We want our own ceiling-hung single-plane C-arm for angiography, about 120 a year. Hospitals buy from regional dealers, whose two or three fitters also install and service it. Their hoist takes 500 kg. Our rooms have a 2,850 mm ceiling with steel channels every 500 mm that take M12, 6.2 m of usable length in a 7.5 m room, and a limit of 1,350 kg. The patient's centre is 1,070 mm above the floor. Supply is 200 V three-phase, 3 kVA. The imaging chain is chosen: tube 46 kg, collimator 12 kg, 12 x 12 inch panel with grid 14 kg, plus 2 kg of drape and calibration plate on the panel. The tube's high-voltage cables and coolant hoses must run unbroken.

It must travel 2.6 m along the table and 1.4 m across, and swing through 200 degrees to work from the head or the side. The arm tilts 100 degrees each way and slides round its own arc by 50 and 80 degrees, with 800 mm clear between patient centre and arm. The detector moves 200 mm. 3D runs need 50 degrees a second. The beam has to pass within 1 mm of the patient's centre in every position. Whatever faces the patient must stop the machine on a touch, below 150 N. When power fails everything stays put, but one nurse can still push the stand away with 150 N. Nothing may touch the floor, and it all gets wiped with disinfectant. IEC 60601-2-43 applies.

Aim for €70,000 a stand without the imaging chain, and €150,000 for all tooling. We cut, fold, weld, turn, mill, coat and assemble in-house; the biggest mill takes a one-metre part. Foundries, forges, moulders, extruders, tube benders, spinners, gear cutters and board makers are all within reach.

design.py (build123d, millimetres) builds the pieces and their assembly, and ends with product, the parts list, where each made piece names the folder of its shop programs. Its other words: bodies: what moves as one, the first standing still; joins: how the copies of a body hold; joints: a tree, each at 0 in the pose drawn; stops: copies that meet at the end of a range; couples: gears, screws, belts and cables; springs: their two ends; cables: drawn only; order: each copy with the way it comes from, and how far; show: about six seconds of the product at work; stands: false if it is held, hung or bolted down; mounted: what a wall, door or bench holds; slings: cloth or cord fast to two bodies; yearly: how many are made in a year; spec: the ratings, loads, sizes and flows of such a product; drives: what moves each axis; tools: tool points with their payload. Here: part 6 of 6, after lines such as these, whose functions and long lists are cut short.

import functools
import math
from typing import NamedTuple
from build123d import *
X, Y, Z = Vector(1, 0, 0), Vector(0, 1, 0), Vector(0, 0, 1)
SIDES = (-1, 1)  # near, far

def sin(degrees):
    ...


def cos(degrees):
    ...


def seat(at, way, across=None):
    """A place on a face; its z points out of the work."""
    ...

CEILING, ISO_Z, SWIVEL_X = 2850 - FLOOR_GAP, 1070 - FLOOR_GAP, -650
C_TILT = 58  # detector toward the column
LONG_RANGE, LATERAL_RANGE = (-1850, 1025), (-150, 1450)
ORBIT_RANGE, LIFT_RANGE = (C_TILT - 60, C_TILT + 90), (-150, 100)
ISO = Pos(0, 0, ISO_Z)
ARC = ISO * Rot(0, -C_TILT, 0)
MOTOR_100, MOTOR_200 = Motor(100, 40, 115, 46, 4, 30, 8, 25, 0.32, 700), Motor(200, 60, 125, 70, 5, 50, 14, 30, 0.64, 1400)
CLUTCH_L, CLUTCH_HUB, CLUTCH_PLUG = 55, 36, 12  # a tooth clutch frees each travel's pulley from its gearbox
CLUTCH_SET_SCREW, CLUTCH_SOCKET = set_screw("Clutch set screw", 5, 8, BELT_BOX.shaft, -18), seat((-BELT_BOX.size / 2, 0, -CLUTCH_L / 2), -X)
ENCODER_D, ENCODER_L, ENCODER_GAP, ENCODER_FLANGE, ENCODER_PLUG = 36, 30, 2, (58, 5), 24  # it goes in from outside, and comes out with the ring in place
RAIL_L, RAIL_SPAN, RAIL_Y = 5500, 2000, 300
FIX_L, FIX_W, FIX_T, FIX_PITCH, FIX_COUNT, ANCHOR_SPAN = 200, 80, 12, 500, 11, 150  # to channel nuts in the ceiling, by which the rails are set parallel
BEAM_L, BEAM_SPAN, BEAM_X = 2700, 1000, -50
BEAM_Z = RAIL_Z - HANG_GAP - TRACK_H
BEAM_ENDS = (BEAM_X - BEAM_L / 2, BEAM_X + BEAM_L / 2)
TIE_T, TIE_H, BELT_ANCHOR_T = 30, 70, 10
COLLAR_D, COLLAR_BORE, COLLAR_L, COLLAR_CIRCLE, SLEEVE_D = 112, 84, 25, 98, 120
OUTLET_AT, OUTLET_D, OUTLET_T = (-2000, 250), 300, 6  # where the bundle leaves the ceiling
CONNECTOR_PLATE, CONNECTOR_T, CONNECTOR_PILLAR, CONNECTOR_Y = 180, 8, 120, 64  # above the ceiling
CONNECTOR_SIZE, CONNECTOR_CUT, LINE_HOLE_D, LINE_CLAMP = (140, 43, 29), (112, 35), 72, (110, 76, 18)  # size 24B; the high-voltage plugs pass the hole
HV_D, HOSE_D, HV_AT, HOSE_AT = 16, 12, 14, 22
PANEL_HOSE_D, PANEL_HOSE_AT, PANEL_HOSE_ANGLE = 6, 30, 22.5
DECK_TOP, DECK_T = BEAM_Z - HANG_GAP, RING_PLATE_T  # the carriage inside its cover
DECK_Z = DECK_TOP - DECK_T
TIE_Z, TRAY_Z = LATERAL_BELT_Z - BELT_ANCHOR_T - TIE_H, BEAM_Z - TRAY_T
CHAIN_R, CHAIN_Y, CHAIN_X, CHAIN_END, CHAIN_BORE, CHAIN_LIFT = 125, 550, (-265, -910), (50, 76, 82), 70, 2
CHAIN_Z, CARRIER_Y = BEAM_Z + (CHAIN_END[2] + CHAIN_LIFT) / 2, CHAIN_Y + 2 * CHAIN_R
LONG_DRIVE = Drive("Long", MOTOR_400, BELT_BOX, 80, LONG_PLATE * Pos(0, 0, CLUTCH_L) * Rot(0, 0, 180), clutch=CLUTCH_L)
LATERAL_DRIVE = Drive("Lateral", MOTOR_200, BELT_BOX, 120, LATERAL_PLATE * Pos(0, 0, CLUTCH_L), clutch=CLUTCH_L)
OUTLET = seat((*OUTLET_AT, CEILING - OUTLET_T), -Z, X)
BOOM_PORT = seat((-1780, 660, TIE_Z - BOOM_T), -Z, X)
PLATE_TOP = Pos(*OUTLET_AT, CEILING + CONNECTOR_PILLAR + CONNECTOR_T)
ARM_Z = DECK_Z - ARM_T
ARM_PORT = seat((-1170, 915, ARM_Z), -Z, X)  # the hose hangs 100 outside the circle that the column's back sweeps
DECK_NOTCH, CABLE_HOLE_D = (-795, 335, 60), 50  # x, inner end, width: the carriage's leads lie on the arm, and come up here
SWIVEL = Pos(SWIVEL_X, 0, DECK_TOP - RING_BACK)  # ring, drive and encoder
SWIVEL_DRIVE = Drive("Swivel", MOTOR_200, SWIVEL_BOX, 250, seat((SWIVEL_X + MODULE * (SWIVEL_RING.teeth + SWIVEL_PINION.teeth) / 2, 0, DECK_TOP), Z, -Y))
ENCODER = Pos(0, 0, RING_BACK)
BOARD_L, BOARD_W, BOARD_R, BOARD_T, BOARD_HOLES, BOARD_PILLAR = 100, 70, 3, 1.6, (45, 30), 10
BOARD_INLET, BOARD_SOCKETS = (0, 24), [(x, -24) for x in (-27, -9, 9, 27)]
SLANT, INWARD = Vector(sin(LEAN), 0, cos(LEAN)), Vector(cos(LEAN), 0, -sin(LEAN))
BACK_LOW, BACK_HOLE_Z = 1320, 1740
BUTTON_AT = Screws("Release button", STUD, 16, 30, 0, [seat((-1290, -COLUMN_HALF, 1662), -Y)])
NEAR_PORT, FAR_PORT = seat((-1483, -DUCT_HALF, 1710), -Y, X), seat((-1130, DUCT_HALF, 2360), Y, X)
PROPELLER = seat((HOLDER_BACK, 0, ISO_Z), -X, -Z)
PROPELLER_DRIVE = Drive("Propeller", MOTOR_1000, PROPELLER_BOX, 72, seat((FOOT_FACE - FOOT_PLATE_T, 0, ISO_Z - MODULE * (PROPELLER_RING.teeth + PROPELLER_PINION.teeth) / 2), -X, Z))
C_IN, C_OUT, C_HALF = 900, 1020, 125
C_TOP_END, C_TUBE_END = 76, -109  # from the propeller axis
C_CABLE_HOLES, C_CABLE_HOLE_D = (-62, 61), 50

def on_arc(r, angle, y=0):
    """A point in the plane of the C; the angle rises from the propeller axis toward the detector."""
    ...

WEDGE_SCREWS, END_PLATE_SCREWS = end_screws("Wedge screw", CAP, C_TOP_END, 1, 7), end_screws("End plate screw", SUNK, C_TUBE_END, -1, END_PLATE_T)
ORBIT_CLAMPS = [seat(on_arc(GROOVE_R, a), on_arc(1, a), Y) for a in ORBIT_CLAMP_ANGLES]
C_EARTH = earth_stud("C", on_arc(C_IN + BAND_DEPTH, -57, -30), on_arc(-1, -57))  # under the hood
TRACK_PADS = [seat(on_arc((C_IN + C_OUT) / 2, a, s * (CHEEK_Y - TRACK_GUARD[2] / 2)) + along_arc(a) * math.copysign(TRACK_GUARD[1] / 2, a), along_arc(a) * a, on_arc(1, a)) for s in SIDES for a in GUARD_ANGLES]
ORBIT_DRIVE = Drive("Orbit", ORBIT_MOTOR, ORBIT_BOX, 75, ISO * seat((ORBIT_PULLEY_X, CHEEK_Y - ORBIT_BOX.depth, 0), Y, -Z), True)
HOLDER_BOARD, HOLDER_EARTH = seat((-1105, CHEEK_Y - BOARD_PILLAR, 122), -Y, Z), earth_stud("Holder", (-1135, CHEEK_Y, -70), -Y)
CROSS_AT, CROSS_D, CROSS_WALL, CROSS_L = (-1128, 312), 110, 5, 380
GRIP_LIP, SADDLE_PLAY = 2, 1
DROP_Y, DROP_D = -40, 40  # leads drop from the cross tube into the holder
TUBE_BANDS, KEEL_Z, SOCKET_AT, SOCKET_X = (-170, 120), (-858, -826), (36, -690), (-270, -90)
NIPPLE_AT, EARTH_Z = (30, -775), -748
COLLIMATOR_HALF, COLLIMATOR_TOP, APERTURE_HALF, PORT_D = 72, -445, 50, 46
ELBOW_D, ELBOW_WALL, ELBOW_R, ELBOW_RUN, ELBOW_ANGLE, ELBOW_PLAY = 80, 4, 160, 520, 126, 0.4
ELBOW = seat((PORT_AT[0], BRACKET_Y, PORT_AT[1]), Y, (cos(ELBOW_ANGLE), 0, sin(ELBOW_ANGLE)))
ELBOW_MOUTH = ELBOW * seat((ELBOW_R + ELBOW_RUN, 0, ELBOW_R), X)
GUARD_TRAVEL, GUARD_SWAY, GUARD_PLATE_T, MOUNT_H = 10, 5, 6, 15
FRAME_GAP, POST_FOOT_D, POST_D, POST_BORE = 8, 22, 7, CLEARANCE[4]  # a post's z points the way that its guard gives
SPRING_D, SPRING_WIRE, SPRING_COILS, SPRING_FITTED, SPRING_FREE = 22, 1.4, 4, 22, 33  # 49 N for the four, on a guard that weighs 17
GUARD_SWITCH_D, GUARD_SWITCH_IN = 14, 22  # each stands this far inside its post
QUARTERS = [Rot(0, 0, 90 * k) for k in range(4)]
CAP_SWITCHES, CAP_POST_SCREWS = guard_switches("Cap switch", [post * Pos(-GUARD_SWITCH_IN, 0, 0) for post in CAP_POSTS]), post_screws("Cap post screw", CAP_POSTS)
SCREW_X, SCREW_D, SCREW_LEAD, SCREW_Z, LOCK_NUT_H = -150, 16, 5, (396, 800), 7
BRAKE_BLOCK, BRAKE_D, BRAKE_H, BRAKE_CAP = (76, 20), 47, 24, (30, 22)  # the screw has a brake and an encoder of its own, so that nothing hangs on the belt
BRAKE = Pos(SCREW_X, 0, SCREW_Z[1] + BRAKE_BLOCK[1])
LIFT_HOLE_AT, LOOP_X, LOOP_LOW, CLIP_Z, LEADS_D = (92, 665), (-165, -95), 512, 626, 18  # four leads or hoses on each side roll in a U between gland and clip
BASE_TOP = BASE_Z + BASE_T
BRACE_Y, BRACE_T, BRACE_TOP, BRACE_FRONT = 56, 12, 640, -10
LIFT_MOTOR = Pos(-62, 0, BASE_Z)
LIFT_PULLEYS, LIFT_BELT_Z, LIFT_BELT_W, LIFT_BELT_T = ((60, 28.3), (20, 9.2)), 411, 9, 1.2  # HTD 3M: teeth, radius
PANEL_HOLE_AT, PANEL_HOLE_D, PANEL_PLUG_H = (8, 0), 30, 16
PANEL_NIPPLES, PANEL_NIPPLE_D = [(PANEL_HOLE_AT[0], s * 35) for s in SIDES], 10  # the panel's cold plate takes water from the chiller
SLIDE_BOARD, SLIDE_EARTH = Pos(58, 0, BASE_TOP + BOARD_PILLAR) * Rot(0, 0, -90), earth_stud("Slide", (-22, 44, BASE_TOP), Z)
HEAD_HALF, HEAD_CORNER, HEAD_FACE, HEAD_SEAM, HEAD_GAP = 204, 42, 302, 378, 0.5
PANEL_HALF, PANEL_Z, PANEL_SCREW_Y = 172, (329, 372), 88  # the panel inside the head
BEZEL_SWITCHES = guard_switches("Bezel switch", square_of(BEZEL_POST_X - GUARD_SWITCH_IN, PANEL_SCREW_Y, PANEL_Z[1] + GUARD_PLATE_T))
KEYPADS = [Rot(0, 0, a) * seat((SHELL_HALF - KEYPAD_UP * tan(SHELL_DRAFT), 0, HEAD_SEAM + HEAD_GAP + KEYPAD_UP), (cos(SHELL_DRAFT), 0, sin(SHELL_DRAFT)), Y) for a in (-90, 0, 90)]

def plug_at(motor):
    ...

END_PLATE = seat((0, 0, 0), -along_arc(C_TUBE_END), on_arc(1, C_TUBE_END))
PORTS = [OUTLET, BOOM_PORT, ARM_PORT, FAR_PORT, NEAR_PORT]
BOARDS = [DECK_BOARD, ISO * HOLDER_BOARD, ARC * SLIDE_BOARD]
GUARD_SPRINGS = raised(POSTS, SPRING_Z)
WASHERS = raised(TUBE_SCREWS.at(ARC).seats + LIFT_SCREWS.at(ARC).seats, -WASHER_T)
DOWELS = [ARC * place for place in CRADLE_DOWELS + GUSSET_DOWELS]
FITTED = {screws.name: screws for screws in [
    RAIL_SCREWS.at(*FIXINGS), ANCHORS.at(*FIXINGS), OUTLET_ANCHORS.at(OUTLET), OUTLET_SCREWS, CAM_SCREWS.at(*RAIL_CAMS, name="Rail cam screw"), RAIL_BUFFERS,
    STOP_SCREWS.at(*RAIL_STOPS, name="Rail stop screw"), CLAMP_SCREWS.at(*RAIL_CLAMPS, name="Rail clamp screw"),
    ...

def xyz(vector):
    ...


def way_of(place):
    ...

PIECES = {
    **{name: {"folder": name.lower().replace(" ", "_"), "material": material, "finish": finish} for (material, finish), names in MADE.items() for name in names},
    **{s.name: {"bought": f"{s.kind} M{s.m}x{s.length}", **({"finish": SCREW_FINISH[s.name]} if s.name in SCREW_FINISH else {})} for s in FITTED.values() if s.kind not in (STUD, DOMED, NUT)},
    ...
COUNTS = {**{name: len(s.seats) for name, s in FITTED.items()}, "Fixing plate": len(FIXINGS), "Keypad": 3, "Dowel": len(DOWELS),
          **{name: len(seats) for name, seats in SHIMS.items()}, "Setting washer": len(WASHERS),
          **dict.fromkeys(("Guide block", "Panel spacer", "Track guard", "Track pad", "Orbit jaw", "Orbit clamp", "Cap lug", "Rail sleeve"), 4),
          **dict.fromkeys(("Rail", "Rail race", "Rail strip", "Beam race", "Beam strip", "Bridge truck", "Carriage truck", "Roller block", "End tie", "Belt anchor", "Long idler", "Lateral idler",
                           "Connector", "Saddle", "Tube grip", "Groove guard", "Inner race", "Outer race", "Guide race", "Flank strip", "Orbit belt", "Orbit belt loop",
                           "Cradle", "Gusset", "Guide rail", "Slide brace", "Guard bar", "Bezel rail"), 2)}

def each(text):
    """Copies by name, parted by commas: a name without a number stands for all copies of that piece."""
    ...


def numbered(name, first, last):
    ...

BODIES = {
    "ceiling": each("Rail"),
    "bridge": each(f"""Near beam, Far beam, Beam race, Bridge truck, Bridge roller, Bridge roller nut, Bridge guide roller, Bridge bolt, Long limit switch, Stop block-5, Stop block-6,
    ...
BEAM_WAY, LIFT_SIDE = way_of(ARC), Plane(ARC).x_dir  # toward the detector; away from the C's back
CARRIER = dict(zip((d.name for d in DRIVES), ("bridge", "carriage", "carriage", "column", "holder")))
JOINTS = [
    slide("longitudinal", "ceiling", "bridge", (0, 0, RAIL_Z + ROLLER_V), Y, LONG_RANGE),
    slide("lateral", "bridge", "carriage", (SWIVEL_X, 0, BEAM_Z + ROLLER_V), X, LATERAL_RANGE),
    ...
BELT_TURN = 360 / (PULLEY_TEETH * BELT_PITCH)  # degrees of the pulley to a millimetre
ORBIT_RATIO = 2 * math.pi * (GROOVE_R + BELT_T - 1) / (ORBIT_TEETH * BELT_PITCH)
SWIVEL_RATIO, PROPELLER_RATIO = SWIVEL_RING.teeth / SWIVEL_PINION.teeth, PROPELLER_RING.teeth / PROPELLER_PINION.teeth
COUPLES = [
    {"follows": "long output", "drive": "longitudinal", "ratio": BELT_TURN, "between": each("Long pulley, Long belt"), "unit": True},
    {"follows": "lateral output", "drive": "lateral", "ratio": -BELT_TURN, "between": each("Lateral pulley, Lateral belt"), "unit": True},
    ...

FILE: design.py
def rating(joint, name, motor, gain, speed, most=math.inf):
    """gain: N or N m at the joint for 1 N m at the motor, without losses, which take a fifth; the drive limits the peak to twice the rating, or to most."""
    rated = round(0.8 * gain * motor.watts / (100 * math.pi), -1)
    return {"joint": joint, "by": each(f"{name} motor, {name} motor shaft"), "rated": rated, "peak": min(2 * rated, most), "speed": speed, "brake": True}


# The speeds below hold in free space. Where its model of table and patient puts a guard within 150 of them, the controller holds every point of both guards to 50 mm/s:
# 0.3 to trip, 70 ms of delay and the braking then take 4.3 of the 5 across the beam and of the 10 along it. A 3D run only repeats a path that a test run at that speed has found free.
BELT_PULL = 2200  # eleven teeth in mesh bear 2800, and the brakes give 2600 (long) and 1930 (lateral), less what their rotors take
RATINGS = [
    rating("longitudinal", "Long", LONG_DRIVE.motor, LONG_DRIVE.ratio * math.radians(1000 * BELT_TURN), 150, BELT_PULL),
    rating("lateral", "Lateral", LATERAL_DRIVE.motor, LATERAL_DRIVE.ratio * math.radians(1000 * BELT_TURN), 100, BELT_PULL),
    rating("swivel", "Swivel", SWIVEL_DRIVE.motor, SWIVEL_DRIVE.ratio * SWIVEL_RATIO, 10),
    rating("propeller", "Propeller", PROPELLER_DRIVE.motor, PROPELLER_DRIVE.ratio * PROPELLER_RATIO, 60),  # 25, but 60 in 3D runs with the C upright
    rating("orbit", "Orbit", ORBIT_DRIVE.motor, ORBIT_DRIVE.ratio * ORBIT_RATIO, 15),
    rating("lift", "Lift", MOTOR_100, LIFT_PULLEYS[0][0] / LIFT_PULLEYS[1][0] * 2000 * math.pi / SCREW_LEAD, 80),
]

JOINS = [
    # The raceways and flank strips are bonded on their seats; the pans and windows are bonded into their covers.
    *[[a, b, "glue"] for a, b in zip(each("Rail race, Beam race"), each("Rail, Near beam, Far beam"))],
    *[[a, b, "glue"] for a, b in zip(each("Rail strip, Beam strip, Track pad"), each("Rail-2, Rail-2, Near beam, Far beam, Track guard"))],
    *[[dowel, "C beam-1", "press"] for dowel in each("Dowel")],
    *[[strip, "C beam-1", "glue"] for strip in each("Inner race, Outer race, Guide race, Flank strip")],
    *[[pan, "Tube hood-1", "glue"] for pan in each("Near belly pan, Far belly pan")],
    ["Beam window-1", "Collimator cap-1", "glue"], ["Detector window-1", "Bezel-1", "glue"],
    *[[keypad, "Back shell-1", "glue"] for keypad in each("Keypad")],
    # The column is MAG welded; its corner seams are ground flush.
    *[[side, plate, "weld"] for side in each("Near column side, Far column side") for plate in each("Column front, Column back, Foot frame, Head plate")],
    ["Column rib-1", "Column front-1", "weld"], ["Column front-1", "Head plate-1", "weld"],
    ["Near upper duct-1", "Far upper duct-1", "weld"], ["Hose elbow-1", "Hose bracket-1", "weld"],  # TIG
    ["Elbow grip-1", "Hose elbow-1", "clamp"],
    *[[grip, "Cross tube-1", "clamp"] for grip in each("Tube grip")],
    *[[f"Collar grip-{k + 1}", f"Hose collar-{k + 1}", "clamp"] for k in range(len(PORTS))],
    ["Grid-1", "Flat panel-1", "snap"],
]

# ---------------------------------------------------------------- Cables and hoses


def on(body, place, *points):
    return [(body, (place * Pos(*p)).position) for p in points]


def through(body, port, *heights):
    return on(body, port, *[(0, 0, z) for z in heights])


def eased(corners, reach=400):
    """Body, point and direction where each bend begins and ends; a bend starts at most reach before its corner."""
    legs = [b - a for (_, a), (_, b) in zip(corners, corners[1:])]
    room = [leg.length / (1 if k in (0, len(legs) - 1) else 2) for k, leg in enumerate(legs)]
    stations = [(*corners[0], legs[0].normalized())]
    for k, (body, at) in enumerate(corners[1:-1]):
        cut = min(reach, room[k], room[k + 1])
        ends = [(body, at + leg.normalized() * (s * cut), leg.normalized()) for s, leg in zip(SIDES, legs[k:])]
        stations += ends[(ends[0][1] - stations[-1][1]).length < 10:]
    last = (*corners[-1], legs[-1].normalized())
    return [*stations[: len(stations) - ((last[1] - stations[-1][1]).length < 10)], last]


def strand(stations, r, angle):
    """The way of one cable, at its place in the bundle."""
    offset, last, out = Vector(r * cos(angle), r * sin(angle), 0), -Z, []
    for body, at, way in stations:
        offset -= (last + way) * (offset.dot(way) / (1 + last.dot(way)))
        last = way
        out.append((body, at + offset, way))
    return out


def backward(stations):
    return [(body, at, -way) for body, at, way in reversed(stations)]


def branch(stations, lead, corners, reach=45):
    """Runs straight on by lead, and then through corners of its own."""
    body, at, way = stations[-1]
    return stations + eased([(body, at), (body, at + way * lead), *corners], reach)[1:]


def cable(d, finish, stations):
    return {"d": d, "finish": finish, "through": [[body, xyz(at), xyz(way)] for body, at, way in stations]}


ROOM, MOUTH, BEND_X, OVER_TIE = Pos(), COLLAR_L + 0.5, -30, TIE_Z + TIE_H + 45
CROSS_ENDS = [ISO * seat((CROSS_AT[0], s * (CROSS_L / 2 - COLLAR_L), CROSS_AT[1]), s * Y) for s in SIDES]

# Four hanging loops, each long enough for its axis's whole range, in fabric sleeves without the folds
CEILING_LOOP = eased(through("ceiling", OUTLET, MOUTH) + on("ceiling", ROOM, (*OUTLET_AT, 2560), (-1965, 335, 1770))
                     + on("bridge", ROOM, (-1830, 590, 1770)) + through("bridge", BOOM_PORT, 260, MOUTH))
SWIVEL_LOOP = eased(through("carriage", ARM_PORT, MOUTH, 200) + on("carriage", ROOM, (-1290, 830, 2160))
                    + on("column", ROOM, (-1290, 630, 2170), (-1460, 550, 2340), (-1620, 430, 2040), (-1450, 250, 1830)) + through("column", FAR_PORT, 230, MOUTH))
PROPELLER_LOOP = eased(through("column", NEAR_PORT, MOUTH, 135) + on("column", ROOM, (-1485, -285, 1330), (-1545, -295, 710), (-1440, -295, 480), (-1230, -295, 480), (-1155, -295, 730))
                       + through("holder", CROSS_ENDS[0], 170, MOUTH))

ORBIT_LOOP = eased(through("holder", CROSS_ENDS[1], MOUTH + GRIP_LIP, 150) + on("holder", ROOM, (-900, 360, 940), (-700, 310, 530))
                   + through("C", ARC * ELBOW_MOUTH, 160, GRIP_LIP + 0.5))
IN_ELBOW = [("C", (ARC * ELBOW * Pos(ELBOW_R * (1 - cos(a)), 0, ELBOW_R * sin(a))).position, -way_of(ARC * ELBOW * Rot(0, a, 0))) for a in (90, 45, 0)]

# The energy chain, 1.2 m long between its end links; its links are drawn as one round tube
CHAIN_BEND = on("bridge", ROOM, (BEND_X, CHAIN_Y, CHAIN_Z)) + on("carriage", ROOM, (BEND_X, CARRIER_Y, CHAIN_Z))
CHAIN = eased(on("bridge", ROOM, (CHAIN_X[0] + CHAIN_END[0] / 2, CHAIN_Y, CHAIN_Z)) + CHAIN_BEND + on("carriage", ROOM, (CHAIN_X[1] + CHAIN_END[0] / 2, CARRIER_Y, CHAIN_Z)), CHAIN_R)

# The bundle, as far as each place where cables leave it
TO_TIE = branch([("ceiling", (OUTLET * Pos(0, 0, -1)).position, -Z), *CEILING_LOOP], OVER_TIE - BOOM_PORT.position.Z + MOUTH, on("bridge", ROOM, (BEAM_ENDS[0], 600, OVER_TIE)), 110)
TO_BRIDGE = branch(TO_TIE, 70, on("bridge", ROOM, (-1130, CHAIN_Y, CHAIN_Z), (-980, CHAIN_Y, CHAIN_Z)), 70)
TO_CARRIAGE = [*TO_BRIDGE, *CHAIN, (*on("carriage", ROOM, (CHAIN_X[1] - CHAIN_END[0] / 2, CARRIER_Y, CHAIN_Z))[0], -X)]
TO_SWIVEL = branch(TO_CARRIAGE, 40, on("carriage", ROOM, (-1060, CARRIER_Y, CHAIN_Z + 30)) + through("carriage", ARM_PORT, ARM_Z - CHAIN_Z - 30, MOUTH), 90) + SWIVEL_LOOP[1:]
TO_COLUMN = branch(TO_SWIVEL, 130, on("column", ROOM, (-1483, 0, 1970), (-1483, 0, 1850)), 90)
TO_HOLDER = branch(TO_COLUMN, 140, through("column", NEAR_PORT, MOUTH), 90) + PROPELLER_LOOP[1:]
INTO_HOOD = ORBIT_LOOP + IN_ELBOW
TO_TUBE = TO_HOLDER + INTO_HOOD


def slot(trunk, k, r=27):
    """One of sixteen places round the bundle's core, from the nearer connector on."""
    stations = strand(trunk, r, 22.5 * k)
    x, y = 1.7 * r * cos(22.5 * k), CONNECTOR_Y * (1 if k < 8 else -1) + 0.3 * r * sin(22.5 * k)
    return [(*at, -Z) for at in on("ceiling", PLATE_TOP, (x, y, 0), (x, y, -CONNECTOR_T - 5))] + stations


def core(r, spread, angle):
    """A place in the bundle's core, from the top of the line clamp on."""
    clamped = on("ceiling", PLATE_TOP * Rot(0, 0, angle), (spread, 0, LINE_CLAMP[2]), (spread, 0, -CONNECTOR_T))
    return [(*at, -Z) for at in clamped] + strand(TO_TUBE, r, angle)


def plug(body, drive_place, motor):
    return on(body, drive_place, plug_at(motor) + Z * 65, plug_at(motor))


def motor_plug(drive):
    return plug(CARRIER[drive.name], drive.place * drive.motor_seat, drive.motor)


def switch_plug(body, name, k=0):
    return through(body, FITTED[name].seats[k], 50, 22)


def socket(body, board, at):
    return on(body, board, (*at, 50), (*at, BOARD_T))


def encoder_plug(body, ring):
    return through(body, ring * ENCODER, ENCODER_PLUG + 40, ENCODER_PLUG)


def clutch_plug(drive):
    return through(CARRIER[drive.name], drive.place * CLUTCH_SOCKET, CLUTCH_PLUG + 35, CLUTCH_PLUG)


def along_tray(y, z):
    """In the corner between the beam and the chain."""
    return on("bridge", ROOM, (-800, BEAM_SPAN / 2 + y, BEAM_Z + z), (730, BEAM_SPAN / 2 + y, BEAM_Z + z))


def under_beam(dx):
    """Over the tray's wall, back along the arm and up through the deck's notch."""
    x, low = DECK_NOTCH[0], DECK_Z + 9
    return on("carriage", Pos(dx, 0, 0), (-1040, 820, CHAIN_Z + 25), (-1055, 900, CHAIN_Z + 20), (-1055, 900, low), (x, 720, low), (x, 360, low), (x, 360, DECK_TOP + 55))


def out_of_column(dz, y=0):
    return on("column", ROOM, (-1470, y, BACK_HOLE_Z + dz), (-1330, y, BACK_HOLE_Z + dz))


def into_holder(k, z, r=11):
    return on("holder", ISO * Pos(r * cos(60 * k), r * sin(60 * k), 0), (CROSS_AT[0], DROP_Y, CROSS_AT[1] + 15), (CROSS_AT[0], DROP_Y, z))


def earth_lead(link, stations, lead, corners=()):
    return cable(5, EARTH, branch(stations, lead, [*corners, *through(link if link == "C" else link.lower(), FITTED[f"{link} earth stud"].seats[0], 50, 14)]))


def to_tube(d, finish, stations, y, z):
    return cable(d, finish, [*stations, (*on("C", ARC, (SOCKET_X[0], y, z))[0], LIFT_SIDE)])


def round_the_c(stations, y, corners, row=0):
    """Into the hollow C under the hood, and out of it in the lift housing; its row lies further out by that much."""
    first, last = (hole + s * math.degrees(row / C_IN) for s, hole in zip(SIDES, C_CABLE_HOLES))
    arc = [on_arc(950 + row, first + (last - first) * k / 10, y) for k in range(11)]
    return branch(stations, abs(stations[-1][1].Y - y), on("C", ARC, *arc, on_arc(840, last, y)) + corners, 52)


def lift_loop(side, dy, dz=0):
    """Through its gland, down and up in a rolling U, through its clip and over the brace."""
    y, z, back, front = side * (LIFT_HOLE_AT[0] + dy), LIFT_HOLE_AT[1] + dz, LOOP_X[0] + dz, LOOP_X[1] - dz
    arch = [(front, across, BRACE_TOP + 35 + 2 * dy) for across in (y, side * (plug_at(MOTOR_100).Y + 14 * bool(dz)))]
    return on("C", ARC, (-345, y / 2, z + 55), (-300, y, z), (back, y, z)) + on("detector", ARC, (back, y, LOOP_LOW + dz), (front, y, LOOP_LOW + dz), *arch)


def switch_side(body, switch, toward):
    """Where a lead that comes from a point meets a guard's switch."""
    middle = (switch * Pos(0, 0, FRAME_GAP / 2)).position
    way = Vector(toward[0] - middle.X, toward[1] - middle.Y).normalized()
    return on(body, ARC, (*toward, middle.Z), middle + way * (GUARD_SWITCH_D / 2))


def guard_link(body, switches, k, near, far):
    """From one of a guard's switches to the next, round two corners."""
    return cable(4, SIGNAL, eased(switch_side(body, switches.seats[k], near)[::-1] + switch_side(body, switches.seats[k + 1], far), 30))


def panel_hose(side):
    """It passes the slide's base beside the panel's lead."""
    x, y = PANEL_NIPPLES[side > 0]
    down = on("detector", ARC, (-88 - 6 * side, -43, 570 - 8 * side), (-20, -30 + 12 * side, 535), (x, y, 505), (x, y, PANEL_Z[1] + PANEL_PLUG_H))
    return cable(PANEL_HOSE_D, HOSE, round_the_c(core(19, PANEL_HOSE_AT, side * PANEL_HOSE_ANGLE), -8 + 3.5 * side, lift_loop(-1, 2, 5 * side) + down, 10))


def keypad_lead(k, dx, dy):
    """Over the bezel's frame, and up beside the panel's lead to the slide's board."""
    x, y = PANEL_HOLE_AT[0] + dx, PANEL_HOLE_AT[1] + dy
    start = on("detector", ARC * KEYPADS[k], (0, 0, 0), (0, 0, -40))
    inside = on("detector", ARC, (0.65 * KEYPADS[k].position.X - 4 * (dx < 0), 0.65 * KEYPADS[k].position.Y, 415), (x, y, 415), (x, y, BASE_TOP + 60))
    return cable(3, SIGNAL, eased(start + inside + socket("detector", BOARDS[2], BOARD_SOCKETS[(3, 2, 0)[k]]), 20))


def to_holder_board(stations, k):
    at = BOARD_SOCKETS[k] if k < len(BOARD_SOCKETS) else BOARD_INLET
    return branch(stations, 25, into_holder(k, HOLDER_BOARD.position.Z + at[0]) + socket("holder", BOARDS[1], at))


def from_column(k, corners):
    loop = slot(TO_HOLDER, k)[-len(PROPELLER_LOOP):]
    return to_holder_board(backward(branch(backward(loop), 70, corners)), k)


def from_lift(k, y, corners):
    return to_holder_board(backward(round_the_c(slot(TO_TUBE, k - 1)[-len(INTO_HOOD):], y, corners)), k)


POWER, SIGNAL, EARTH, HOSE, FABRIC = "#e8761e rubber", "#5a5d60 rubber", "#b5c42a rubber", "#2f62b5 rubber", "#a9abb6 fabric"

# The control cabinet, a separate unit, supplies through the two connectors above the ceiling:
#   200 V three-phase, 3 kVA (9 A), through a 16 A breaker and two contactors in series to six servo drives
#   24 V DC, 16 A, with a fuse for each of: seven brakes (3.5 A in all, a relay output each), three junction boards (1 A each), encoders (0.5 A), collimator (2 A), panel (4 A)
#   an earth lead (6 mm2) to the tube and to a stud on each link; the slide's runs on from the C's stud (0.06 ohm in all); the rails are earthed by their anchors
#   the generator's anode supply; its two high-voltage cables (62.5 kV each) come unbroken through the line clamp, as do the chiller's flow and return for the tube
#   and for the panel, whose 96 W warm 0.5 l/min at 22 C by 3 K
# Stop circuit: a two-channel safety relay opens both contactors, and all brakes drop. In series on each channel lie the stop buttons at the table and the console,
#   the cap's four switches and the bezel's four, each guard on a lead of its own; a broken lead stops the stand too, and it then moves only away, slowly and with a button held
# Release button: it has its own lead and a battery in the cabinet, which on one press opens both clutches (1.3 A each, on leads of their own) for 30 s. The stand then rolls
#   along and across on its rollers and belts alone, for about 120 N, while all brakes stay on; afterwards both travels are referenced at their limit cams
# Each motor has one hybrid cable from its own drive, with three phases, earth, and pairs for its brake and encoder:
#   Long and Orbit 400 W (8 A peak, 1 mm2), Lateral and Swivel 200 W (5 A, 1 mm2), Propeller 1 kW (17 A, 2.5 mm2), Lift 100 W (3 A, 0.5 mm2)
# The encoders of swivel, propeller and lift screw have shielded leads of twisted pairs (SSI), the last with the screw's brake; a count that differs from its motor's stops the stand
# Carriage board: lateral limit switch, both swivel switches, one spare socket. Holder board: both propeller switches, both lift switches.
# Slide board: the three keypads, whose IO-Link lines go to the cabinet's master, and one spare socket.
# A board's trunk brings 24 V and takes its signals to the cabinet's inputs. The long limit switch has a lead of its own.
CABLES = [
    *[cable(SLEEVE_D, FABRIC, loop) for loop in (CEILING_LOOP, SWIVEL_LOOP, PROPELLER_LOOP, ORBIT_LOOP + IN_ELBOW[:2])],
    cable(CHAIN_END[1], "black plastic", CHAIN),
    cable(10, POWER, branch(slot(TO_BRIDGE, 0), 60, along_tray(6, 6) + on("bridge", ROOM, (756, 530, 2700), (756, 867, 2700)) + motor_plug(LONG_DRIVE))),
    cable(5, SIGNAL, branch(slot(TO_BRIDGE, 5, 20.3), 60, along_tray(4, 20) + clutch_plug(LONG_DRIVE))),
    cable(4, SIGNAL, branch(slot(TO_BRIDGE, 1), 60, along_tray(4, 14) + on("bridge", ROOM, (835, 520, 2715)) + switch_plug("bridge", "Long limit switch"))),
    cable(10, POWER, branch(slot(TO_CARRIAGE, 13), 50, under_beam(18) + on("carriage", ROOM, (-760, 135, 2650), (-540, 82, 2650), (-240, 82, 2640)) + motor_plug(LATERAL_DRIVE))),
    cable(5, SIGNAL, branch(slot(TO_CARRIAGE, 13, 20.3), 50, under_beam(26) + on("carriage", ROOM, (-700, 215, 2622)) + clutch_plug(LATERAL_DRIVE))),
    cable(10, POWER, branch(slot(TO_CARRIAGE, 15), 50, under_beam(7) + on("carriage", ROOM, (-800, -60, 2622), (-600, -253, 2622)) + motor_plug(SWIVEL_DRIVE))),
    cable(6, SIGNAL, branch(slot(TO_CARRIAGE, 12), 50, under_beam(-2) + on("carriage", ROOM, (-790, 110, 2640)) + encoder_plug("carriage", SWIVEL))),
    cable(7, SIGNAL, branch(slot(TO_CARRIAGE, 14), 50, under_beam(-10) + socket("carriage", BOARDS[0], BOARD_INLET))),
    cable(4, SIGNAL, eased(socket("carriage", BOARDS[0], BOARD_SOCKETS[3])[::-1] + switch_plug("carriage", "Lateral limit switch"), 30)),
    *[cable(4, SIGNAL, eased(socket("carriage", BOARDS[0], BOARD_SOCKETS[k])[::-1] + switch_plug("carriage", "Swivel switch", k), 20)) for k in range(2)],
    cable(12, POWER, branch(slot(TO_COLUMN, 11), 100, out_of_column(12)[1:] + motor_plug(PROPELLER_DRIVE), 55)),
    cable(6, SIGNAL, branch(slot(TO_COLUMN, 10), 105, out_of_column(4, 14)[1:] + encoder_plug("column", PROPELLER))),
    cable(4, SIGNAL, branch(slot(TO_COLUMN, 0, 20), 110, out_of_column(2, -12)[1:] + through("column", BUTTON_AT.seats[0], -70, -BUTTON_AT.length))),
    *[cable(4, SIGNAL, from_column(k, out_of_column(8 * k - 22) + switch_plug("column", "Propeller switch", k))) for k in range(2)],
    cable(10, POWER, branch(slot(TO_HOLDER, 6), 25, into_holder(4, 150) + on("holder", ISO, (-1135, -67, 60), (-1135, -50, -150), (-1110, 10, -255)) + motor_plug(ORBIT_DRIVE))),
    cable(7, SIGNAL, to_holder_board(slot(TO_HOLDER, 7), 5)),
    *[to_tube(HV_D, SIGNAL, core(8.5, HV_AT, 90 + 90 * s), s * SOCKET_AT[0], SOCKET_AT[1]) for s in SIDES],
    *[to_tube(HOSE_D, HOSE, core(14.5, HOSE_AT, 90 * s), s * NIPPLE_AT[0], NIPPLE_AT[1]) for s in SIDES],
    to_tube(8, POWER, slot(TO_TUBE, 9), 0, NIPPLE_AT[1]),
    to_tube(5, EARTH, slot(TO_TUBE, 8), 0, EARTH_Z),
    earth_lead("Bridge", slot(TO_TIE, 2), 50),
    earth_lead("Carriage", slot(TO_CARRIAGE, 2, 18.5), 50, under_beam(-18)),
    earth_lead("Column", slot(TO_COLUMN, 6, 18.5), 110, out_of_column(-3)[1:]),
    earth_lead("Holder", slot(TO_HOLDER, 10, 18.5), 25, into_holder(0, 160, 0) + on("holder", ISO, (-1143, 60, 70))),
    earth_lead("C", slot(TO_TUBE, 14, 18.5), 140),
    cable(5, EARTH, round_the_c(eased(through("C", ARC * C_EARTH.seats[0], 14, 60) + on("C", ARC, on_arc(840, -62.5, -30), on_arc(840, -62.5, -14))), 3,
                                lift_loop(1, 1, -6) + on("detector", ARC, (-82, 46, 560)) + through("detector", ARC * SLIDE_EARTH.seats[0], 60, 14), 10)),
    cable(7, SIGNAL, branch(slot(TO_TUBE, 5), 125, on("C", ARC, (-270, 0, -640), (-150, 0, -615), (-COLLIMATOR_HALF, 0, -615)))),
    cable(8, POWER, round_the_c(slot(TO_TUBE, 3), 10, lift_loop(1, -3.5) + plug("detector", ARC * LIFT_MOTOR, MOTOR_100))),
    cable(9, SIGNAL, round_the_c(slot(TO_TUBE, 4), -10, lift_loop(-1, -4) + on("detector", ARC, (-88, -30, 560), (*PANEL_HOLE_AT, 520), (*PANEL_HOLE_AT, PANEL_Z[1] + PANEL_PLUG_H)))),
    *[panel_hose(s) for s in SIDES],
    cable(5, SIGNAL, round_the_c(slot(TO_TUBE, 3, 20.3), 10, lift_loop(1, 1, 6) + on("detector", ARC, (-95, 46, 575), (0, 48, 525)) + socket("detector", BOARDS[2], BOARD_INLET), 10)),
    keypad_lead(0, -8, -5), keypad_lead(1, 9, 0), keypad_lead(2, -8, 5),
    cable(6, SIGNAL, round_the_c(slot(TO_TUBE, 8, 19.5), 17.5, lift_loop(1, 4.5)[:-1] + on("detector", ARC, (-135, 65, 770)) + on("detector", ARC * BRAKE, (0, 65, 36), (0, BRAKE_CAP[0] / 2, 36)))),
    cable(4, SIGNAL, round_the_c(slot(TO_TUBE, 9, 19), -17, lift_loop(-1, 6.5) + on("detector", ARC, (-88, -36, 550), (PANEL_HOLE_AT[0], -10, 500), (PANEL_HOLE_AT[0], -10, 402))
                                 + switch_side("detector", BEZEL_SWITCHES.seats[0], (-70, -45)))),
    guard_link("detector", BEZEL_SWITCHES, 0, (-105, -125), (105, -125)), guard_link("detector", BEZEL_SWITCHES, 1, (124, -40), (124, 40)), guard_link("detector", BEZEL_SWITCHES, 2, (105, 125), (-105, 125)),
    cable(4, SIGNAL, branch(slot(TO_TUBE, 7, 19), 115, on("C", ARC, (-270, 12, -640), (-120, 118, -622), (70, 118, -622), (105, 15, -600)) + switch_side("C", CAP_SWITCHES.seats[0], (105, 15)))),
    *[guard_link("C", CAP_SWITCHES, k, *[xyz((turn * Pos(x, 106)).position)[:2] for x in (30, -30)]) for k, turn in enumerate(QUARTERS[:3])],
    *[cable(4, SIGNAL, from_lift(2 + k, 2.5 * s, switch_plug("C", "Lift switch", k))) for k, s in enumerate(SIDES)],
]

# ---------------------------------------------------------------- Order of assembly


def put(text, way=None, travel=0, **more):
    return {"put": [text] if text.startswith("@") else each(text), **({"from": xyz(way), "travel": travel} if way else {}), **more}


def screw_in(*names, only=None, travel=0):
    """One step for each direction in which a group's screws go in."""
    steps = {}
    for screws in (FITTED[name] for name in names):
        for copy, place in list(zip(screws.copies, screws.seats))[only or slice(None)]:
            key = (screws.name, *xyz(way_of(place)))
            steps.setdefault(key, {"put": [], "from": xyz(way_of(place)), "travel": travel or screws.length + 5})["put"].append(copy)
    return list(steps.values())


def group(name, *steps):
    return {"group": name, "steps": [s for step in steps for s in (step if isinstance(step, list) else [step])]}


def half_of(name, side):
    count = COUNTS[name] // 2
    return screw_in(name, only=slice(side * count, (side + 1) * count))


def gearmotor(d):
    return group(f"{d.name.lower()} gearmotor", put(f"{d.name} gearbox, {d.name} gearbox input, {d.name} gearbox output"),
                 put(f"{d.name} motor, {d.name} motor shaft", way_of(d.place * d.motor_seat), 60), screw_in(f"{d.name} motor screw"), screw_in(f"{d.name} set screw", travel=60))


def pulley_screw(k):
    return screw_in("Pulley set screw", only=slice(k - 1, k), travel=60)


def bearing_on(k, way):
    return [put(f"Flange bearing-{k}, Flange bearing ring-{k}", way, 40), *screw_in("Flange bearing screw", only=slice(2 * k - 2, 2 * k))]


def bearing_screw(k):
    return screw_in("Bearing set screw", only=slice(k - 1, k), travel=20)


def belt_drive(d, k):
    out = way_of(d.place)
    geared = gearmotor(d)
    geared["steps"] += [put(f"Clutch-{k}, Clutch shaft-{k}", -out, 50), *screw_in("Clutch set screw", only=slice(k - 1, k), travel=40)]
    return [geared, group(f"{d.name.lower()} drive", put(f"Drive plate-{k}"), put(f"@{d.name.lower()} gearmotor", out, 140), screw_in(f"{d.name} gearbox screw"),
                          put(f"{d.name} pulley", -out, 120), pulley_screw(k), put(f"{d.name} idler", -out, 80), put(f"Outer plate-{k}", -out, 50),
                          put(numbered("Idler circlip", 2 * k - 1, 2 * k), -out, 20), screw_in(f"{d.name} idler bolt"), bearing_on(k, -out), bearing_screw(k))]


def ring_drive(d, pinion):
    geared = gearmotor(d)
    geared["steps"] += [put(pinion, -way_of(d.place), 70), *screw_in(f"{pinion} set screw")]
    return geared


def truck(link, side):
    guides = half_of("Carriage guide roller", side) if link == "Carriage" else screw_in("Bridge guide roller") * side
    return group(f"{link.lower()} truck {side + 1}", put(f"{link} truck-{side + 1}"), half_of(f"{link} roller", side), half_of(f"{link} roller nut", side), guides)


def sprung(guard, first, way):
    """Springs and cups onto a frame that lies on its posts."""
    return [*[put(numbered(name, first, first + 3), way, 40) for name in ("Guard spring", "Spring cup")], *screw_in(f"{guard} post screw")]


def collar(k):
    return [put(f"{name}-{k}", way_of(PORTS[k - 1]), 40) for name in ("Hose collar", "Collar grip")]


def cheek(name, side):
    guards = put(numbered("Track guard", 2 * side + 1, 2 * side + 2), -Y * SIDES[side], 40)
    pads = [put(f"Track pad-{k + 1}", way_of(TRACK_PADS[k]), 20) for k in (2 * side, 2 * side + 1)]
    return [put(name), *half_of("Orbit roller", side), *half_of("Orbit roller nut", side), guards, *half_of("Track guard screw", side), *pads]


def one_by_one(name, places, travel):
    return [put(f"{name}-{k + 1}", way_of(place), travel) for k, place in enumerate(places)]


def along_c(angle):
    return {"at": xyz(ISO.position), "axis": xyz(Y), "angle": angle}


def stop(track, k, first):
    return group(f"stop {first + k}", put(f"Stop block-{first + k}"), screw_in(f"{track} buffer", only=slice(k, k + 1)))


CLAMP_SEATS = [ARC * place for place in ORBIT_CLAMPS]

ORDER = group(
    "stand",
    # The carriage, run into the bridge from its end
    truck("Carriage", 0), truck("Carriage", 1), belt_drive(LATERAL_DRIVE, 2), ring_drive(SWIVEL_DRIVE, "Pinion"),
    group("carriage", put("Carriage deck"), put("@carriage truck 1", Z, 150), put("@carriage truck 2", Z, 150), screw_in("Carriage bolt", "Lateral limit switch"),
          put("@lateral drive", Z, 150), put("@swivel gearmotor", Z, 200),
          screw_in("Lateral drive screw", "Swivel gearbox screw", "Swivel switch", "Deck stop pin", "Carriage earth stud", "Carriage pillar", "Carriage board pillar"),
          put("Junction board-1", Z, 120), screw_in("Carriage board screw")),
    truck("Bridge", 0), truck("Bridge", 1), belt_drive(LONG_DRIVE, 1), [stop("Beam", k, 5) for k in range(4)],
    group("near beam", put("Near beam"), put("Beam race-1", path=[[0, 0, 5], [0, 60, 0]]), put("Beam strip-1", Y, 20), put("Limit cam-3, Limit cam-4", Y, 80), screw_in("Beam cam screw")),
    group("far beam", put("Far beam"), put("Beam race-2", path=[[0, 0, 5], [0, -60, 0]]), put("Beam strip-2", -Y, 20), put("@long drive", Y, 100), screw_in("Long drive screw")),
    group("tray", put("Cable tray"), put("Chain end-1", Z, 40), screw_in("Chain anchor screw")),
    group("hose boom", put("Hose boom"), collar(2), screw_in("Boom collar screw")),
    group("hose arm", put("Hose arm"), collar(3), screw_in("Arm collar screw")),
    group("chain carrier", put("Chain carrier"), put("Chain end-2", -Y, 100), screw_in("Chain end screw")),
    group("bridge", put("@near beam"), put("@bridge truck 1", Z, 150), put("@far beam", -Z, 200), put("@bridge truck 2", Z, 150), screw_in("Bridge bolt", "Long limit switch"),
          put("@carriage", -X, 1200), [put(f"@stop {5 + k}", X * SIDES[k % 2], 250) for k in range(4)], screw_in("Beam stop screw"),
          put("End tie-1", -X, 60), put("End tie-2", X, 60), screw_in("Tie screw", "Bridge earth stud"), put("@tray", Y, 420), screw_in("Tray screw", "Tray floor screw"),
          put("@hose boom", -Z, 100), put("@hose arm", -Z, 100), screw_in("Boom screw", "Arm screw"), put("@chain carrier", Z, 200), screw_in("Chain carrier screw"),
          put("Roller block", Z, 40), screw_in("Bridge back roller", "Roller block screw"), put("Belt anchor", Z, 40), screw_in("Belt anchor screw"),
          put("Lateral belt, Lateral belt loop", in_place="threaded"), put("Belt jaw-3, Belt jaw-4", Z, 40), put("Belt clamp-3, Belt clamp-4", Z, 40), screw_in("Tie clamp screw")),

    # The holder; the C is fed in from its tube end, with the belts clamped at its top
    gearmotor(ORBIT_DRIVE), group("orbit bearing", put("Bearing block"), bearing_on(3, Y)),
    group("far cheek", cheek("Far cheek", 1), screw_in("Holder board pillar", "Holder earth stud"), put("Junction board-2", -Y, 40), screw_in("Holder board screw"),
          put("@orbit gearmotor", -Y, 100), screw_in("Orbit gearbox screw"), put("Orbit pulley", -Y, 130), pulley_screw(3), put("@orbit bearing", -Y, 40), bearing_screw(3),
          put("Orbit idler, Orbit tension roller", -Y, 320), half_of("Idler axle nut", 1)),
    group("near cheek", cheek("Near cheek", 0)),
    group("holder", put("Holder body"), screw_in("Orbit guide roller", "Propeller magnet", "Propeller cam", "Holder stop pin"), screw_in("Orbit guide roller nut", travel=15),
          put("Propeller inner ring, Propeller outer ring", -X, 80), screw_in("Holder bolt"),
          put("@far cheek", Y, 320), put("@near cheek", -Y, 80), screw_in("Cheek bolt", "Bearing block screw"), half_of("Idler axle nut", 0)),
    group("cross tube", put("Cross tube"), put("Saddle-1", -Y, 120), put("Saddle-2", Y, 120), screw_in("Saddle set screw"),
          put("Tube grip-1", -Y, 30), put("Tube grip-2", Y, 30)),

    # The detector lift
    group("slide", put("Slide plate"), put("Slide brace", LIFT_SIDE, 60), screw_in("Brace screw"), put("Slide base", -BEAM_WAY, 40), screw_in("Base screw"),
          put("Guide rail", -LIFT_SIDE, 50), screw_in("Guide rail screw"), put("Guide block-1, Guide block-3", BEAM_WAY, 320),
          put("Guide block-2, Guide block-4", BEAM_WAY, 230), put("Motor plate", -BEAM_WAY, 20), screw_in("Motor plate screw"), put("Lift motor, Lift motor shaft", BEAM_WAY, 250),
          put("Screw support", BEAM_WAY, 250), screw_in("Lift motor screw", "Support screw", "Slide earth stud", "Slide board pillar")),
    group("lift frame", put("Lift plate"), put("Nut block", LIFT_SIDE, 30), screw_in("Nut block screw", "Lift switch", "Lift gland")),
    group("lift", put("@slide"), put("@lift frame", -LIFT_SIDE, 120), screw_in("Guide block screw"), put("Ball screw, Ball nut", BEAM_WAY, 500),
          screw_in("Ball nut screw"), put("Lock nut", -BEAM_WAY, 40), put("Brake block", BEAM_WAY, 100), screw_in("Brake block screw"),
          put("Screw brake, Screw brake hub", BEAM_WAY, 80), screw_in("Screw brake screw"),
          put("Blind case, Blind, Blind bar", -LIFT_SIDE, 60), screw_in("Blind case screw", "Blind bar screw")),
    [group(f"guard bar {k + 1}", put(f"Guard bar-{k + 1}"), half_of("Bezel switch", k), put(numbered("Guard post", 5 + 2 * k, 6 + 2 * k), BEAM_WAY, 20)) for k in range(2)],
    group("bezel mount", put("Bezel frame"), [put(f"@guard bar {k}", -BEAM_WAY, 40) for k in (1, 2)], sprung("Bezel", 5, BEAM_WAY),
          put("Rail sleeve", -BEAM_WAY, 20), put("Bezel rail", -BEAM_WAY, 20), screw_in("Bezel rail screw")),
    group("cap mount", put("Guard ring"), screw_in("Cap switch"), put(numbered("Guard post", 1, 4), -BEAM_WAY, 20), put("Cap frame", -BEAM_WAY, 40), sprung("Cap", 1, -BEAM_WAY),
          put("Cap lug", -BEAM_WAY, 20), screw_in("Cap lug screw")),
    group("hood", put("Tube hood"), put("Near belly pan", path=[[0, 5, 0], xyz(-BEAM_WAY * 150)]), put("Far belly pan", path=[[0, -5, 0], xyz(-BEAM_WAY * 150)])),
    group("hose bracket", put("Hose bracket"), put("Hose elbow", Y, 40), put("Elbow grip", way_of(ARC * ELBOW_MOUTH), 30)),
    group("cap", put("Collimator cap"), put("Beam window", -BEAM_WAY, 200)),
    group("bezel", put("Bezel"), put("Detector window", BEAM_WAY, 120)),
    group("back shell", put("Back shell"), [put(f"Keypad-{k + 1}", way_of(ARC * place), 20) for k, place in enumerate(KEYPADS)]),
    group("C unit", put("C beam"), [put(f"{strip}-{k + 1}", Y * s, 50) for strip in ("Flank strip", "Inner race", "Outer race") for k, s in enumerate(SIDES)],
          [put(f"Guide race-{k + 1}", path=[xyz(way_of(ARC * ORBIT_CLAMPS[-1]) * 40), xyz(Y * (200 * s))], turn=along_c(C_TOP_END - C_TUBE_END + 2)) for k, s in enumerate(SIDES)],
          one_by_one("Orbit jaw", CLAMP_SEATS, 40)[:2], put("Orbit belt", in_place="threaded"), one_by_one("Orbit clamp", CLAMP_SEATS, 40)[:2], half_of("Orbit clamp screw", 0),
          put("@holder", X, 300, turn=along_c(C_TUBE_END - C_TILT - 18)), put("Orbit belt loop", in_place="threaded"),
          put("Groove guard-1", -X, 200), put("Groove guard-2", -X, 200), screw_in("Groove guard screw"),
          [put(f"Orbit jaw-{k}", X, 100, turn=along_c(-9)) for k in (3, 4)], one_by_one("Orbit clamp", CLAMP_SEATS, 40)[2:], half_of("Orbit clamp screw", 1), screw_in("C earth stud"),
          put("Cradle", BEAM_WAY, 400), put("End wedge", way_of(ARC * WEDGE_SCREWS.seats[0]), 100), put("End plate", way_of(ARC * END_PLATE), 40),
          screw_in("Wedge screw", "End plate screw"), put("Gusset", -BEAM_WAY, 400), screw_in("Cradle bolt", "Gusset bolt", "Hood pillar", "Skirt pillar", "Housing pillar"),
          one_by_one("Dowel", DOWELS, 50), put("Tube shim", BEAM_WAY, 60), put("X-ray tube", BEAM_WAY, 400), one_by_one("Setting washer", WASHERS, 10)[:COUNTS["Tube screw"]],
          screw_in("Tube screw"), put("@hose bracket", Y, 60), screw_in("Hose bracket screw"),
          put("Lift shim", LIFT_SIDE, 20), put("@lift", LIFT_SIDE, 300), one_by_one("Setting washer", WASHERS, 10)[COUNTS["Tube screw"]:], screw_in("Lift plate screw", "Cowl pillar", "Cable clip"),
          put("@back shell", -BEAM_WAY, 100), screw_in("Back shell screw"),
          put("Screw pulley, Motor pulley", -BEAM_WAY, 80), screw_in("Screw pulley set screw", "Motor pulley set screw"), put("Lift belt", in_place="wound"),
          put("Panel spacer", -BEAM_WAY, 80), put("@bezel mount", -BEAM_WAY, 80), put("Flat panel", -BEAM_WAY, 100), screw_in("Panel screw"),
          put("Junction board-3", BEAM_WAY, 40), screw_in("Slide board screw"), put("@bezel", -BEAM_WAY, 120), screw_in("Bezel screw"),
          put("Grid", -Y, 420), put("Slide cowl", LIFT_SIDE, 420), put("Near lift housing", -Y, 200), put("Far lift housing", Y, 200), screw_in("Cowl screw", "Housing screw"),
          put("Collimator", BEAM_WAY, 250), screw_in("Collimator screw", "Guard pillar", travel=250), put("@hood", BEAM_WAY, 550), screw_in("Hood screw", "Skirt screw", "Tail screw"),
          put("@cap mount", BEAM_WAY, 200), screw_in("Guard ring screw", travel=200), put("@cap", BEAM_WAY, 200), screw_in("Cap screw"), put("@cross tube", Z, 200), screw_in("Saddle screw"),
          put("Near holder cover", -Y, 120), put("Far holder cover", Y, 120), screw_in("Holder cover screw")),

    # The column: welded and painted; flange and foot plate are shimmed square to each other on the surface table
    group("column frame", put("Column front"), put("Column rib", INWARD, 150), put("Near column side", -Y, 100), put("Foot frame", Y, 250), put("Far column side", Y, 100),
          put("Column back", -X, 300), put("Head plate", Z, 100)),
    group("column", put("@column frame"), put("Head shim", Z, 20), put("Head flange", Z, 100), put("Foot shim", X, 40), put("Foot plate", X, 100), screw_in("Head screw", "Foot frame screw"),
          screw_in("Swivel magnet", "Swivel cam", "Flange stop pin", "Propeller switch", "Foot stop pin", "Release button", "Column earth stud", "Foot pillar"),
          put("Swivel inner ring, Swivel outer ring", Z, 80), screw_in("Swivel flange bolt")),
    ring_drive(PROPELLER_DRIVE, "Propeller pinion"),
    group("upper duct", put("Near upper duct"), put("Far upper duct", Y, 30), collar(4), screw_in("Upper collar screw")),
    group("lower duct", put("Lower duct"), collar(5), screw_in("Lower collar screw")),

    # On site
    [group(f"rail {k + 1}", put(f"Rail-{k + 1}"), put(f"Rail race-{k + 1}", path=[[0, 0, 5], [-60 * s, 0, 0]]), [put("Rail strip-1", -X, 20), put("Rail strip-2", X, 20)] * k,
           put(", ".join(f"Fixing plate-{k * FIX_COUNT + n + 1}" for n in range(FIX_COUNT)), Z, 30), half_of("Rail screw", k)) for k, s in enumerate(SIDES)],
    [stop("Rail", k, 1) for k in range(4)],
    group("connector plate", put("Connector plate"), put("Connector, Line clamp", Z, 40), screw_in("Connector screw", "Line clamp screw", "Connector pillar")),
    group("outlet", put("Outlet plate"), collar(1), screw_in("Outlet collar screw"), put("@connector plate", Z, 60), screw_in("Connector pillar screw")),
    put("@rail 1"), put("@rail 2", -Z, 200), put("@outlet", -Z, 200), put("Limit cam-1, Limit cam-2", -X, 80), screw_in("Ceiling anchor", "Outlet anchor", "Rail cam screw"), put("@bridge", -Y, 3400),
    [put(f"@stop {k + 1}", -X * SIDES[k // 2], 200) for k in range(4)], screw_in("Rail stop screw"),
    put("Belt jaw-1, Belt jaw-2", -Z, 40), put("Long belt, Long belt loop", in_place="threaded"), put("Belt clamp-1, Belt clamp-2", -Z, 40), screw_in("Rail clamp screw"),
    put("@column", -Z, 200), screw_in("Swivel ring bolt"), put("Swivel encoder", Z, 60), screw_in("Swivel encoder screw"),
    put("@C unit", X, 300), screw_in("Propeller ring bolt"), put("Propeller encoder", -X, 60), screw_in("Propeller encoder screw"), put("@propeller gearmotor", -X, 300), screw_in("Propeller gearbox screw"),

    [put(f"{name} carriage cover", path=[[0, 250 * s, 0], [0, 0, -200]]) for name, s in zip(("Near", "Far"), SIDES)], screw_in("Carriage cover screw"),
    put("Hub cover", path=[[0, 0, -45], [450, 0, 0]]), screw_in("Hub screw"),
    put("@upper duct", -X, 700), put("@lower duct", -X, 200), screw_in("Lower duct screw", "Upper duct screw"),
    put("Near foot cover", -Y, 260), put("Far foot cover", Y, 260), screw_in("Foot cover screw"),
)["steps"]

product = {
    "name": "Ceiling-mounted angiography C-arm",
    "yearly": 120,
    "pieces": PIECES,
    "bodies": BODIES,
    "joins": JOINS,
    "joints": JOINTS,
    "stops": [
        {"joint": "longitudinal", "at": LONG_RANGE[0], "between": each("Bridge truck-1, Rail buffer-1")},
        {"joint": "longitudinal", "at": LONG_RANGE[1], "between": each("Bridge truck-1, Rail buffer-2")},
        {"joint": "lateral", "at": LATERAL_RANGE[0], "between": each("Carriage truck-1, Beam buffer-1")},
        {"joint": "lateral", "at": LATERAL_RANGE[1], "between": each("Carriage truck-1, Beam buffer-2")},
        *[{"joint": "lift", "at": end, "between": each("Slide plate, Nut block")} for end in LIFT_RANGE],
        {"joint": "cap guard", "at": 0, "between": each("Cap frame, Guard post-1")},
        {"joint": "cap guard", "at": GUARD_TRAVEL, "between": each("Collimator cap, Tube hood")},
        {"joint": "bezel guard", "at": 0, "between": each("Bezel frame, Guard post-5")},
        {"joint": "bezel guard", "at": GUARD_TRAVEL, "between": each("Detector window, Flat panel")},
    ],
    "springs": [{"copy": f"Guard spring-{k + 1}", "from": [("cap", "bezel")[k // 4], xyz(place.position)], "to": [("C", "detector")[k // 4], xyz((place * Pos(0, 0, SPRING_FITTED)).position)]}
                for k, place in enumerate(GUARD_SPRINGS)],
    "slings": [["Blind-1", "C", "detector"]],
    "couples": COUPLES,
    "drives": RATINGS,
    # The payload is the imaging chain, which is drawn; the detector takes a drape and a calibration plate besides.
    "tools": [{"on": "Flat panel-1", "at": xyz((ARC * Pos(0, 0, HEAD_FACE)).position), "payload_kg": 2}],
    "cables": CABLES,
    "order": ORDER,
    "show": [
        {"move": {"orbit": C_TILT, "lift": LIFT_RANGE[1]}, "seconds": 1.2},
        {"move": {"swivel": 90, "lateral": -SWIVEL_X, "longitudinal": SWIVEL_X}, "seconds": 1.5},
        {"move": {"lift": -100, "propeller": -100}, "seconds": 1.1},
        {"move": {"propeller": 100}, "seconds": 1.8, "steady": True},
        {"move": {"propeller": 0, "orbit": C_TILT + 40, "longitudinal": 600}, "seconds": 1.4},
    ],
    "stands": False,
    "mounted": each("Fixing plate, Ceiling anchor, Outlet plate, Outlet anchor"),
    "spec": {"grams": 1200000, "size": [None, RAIL_L, None], "volts": 200, "watts": 3000},
}
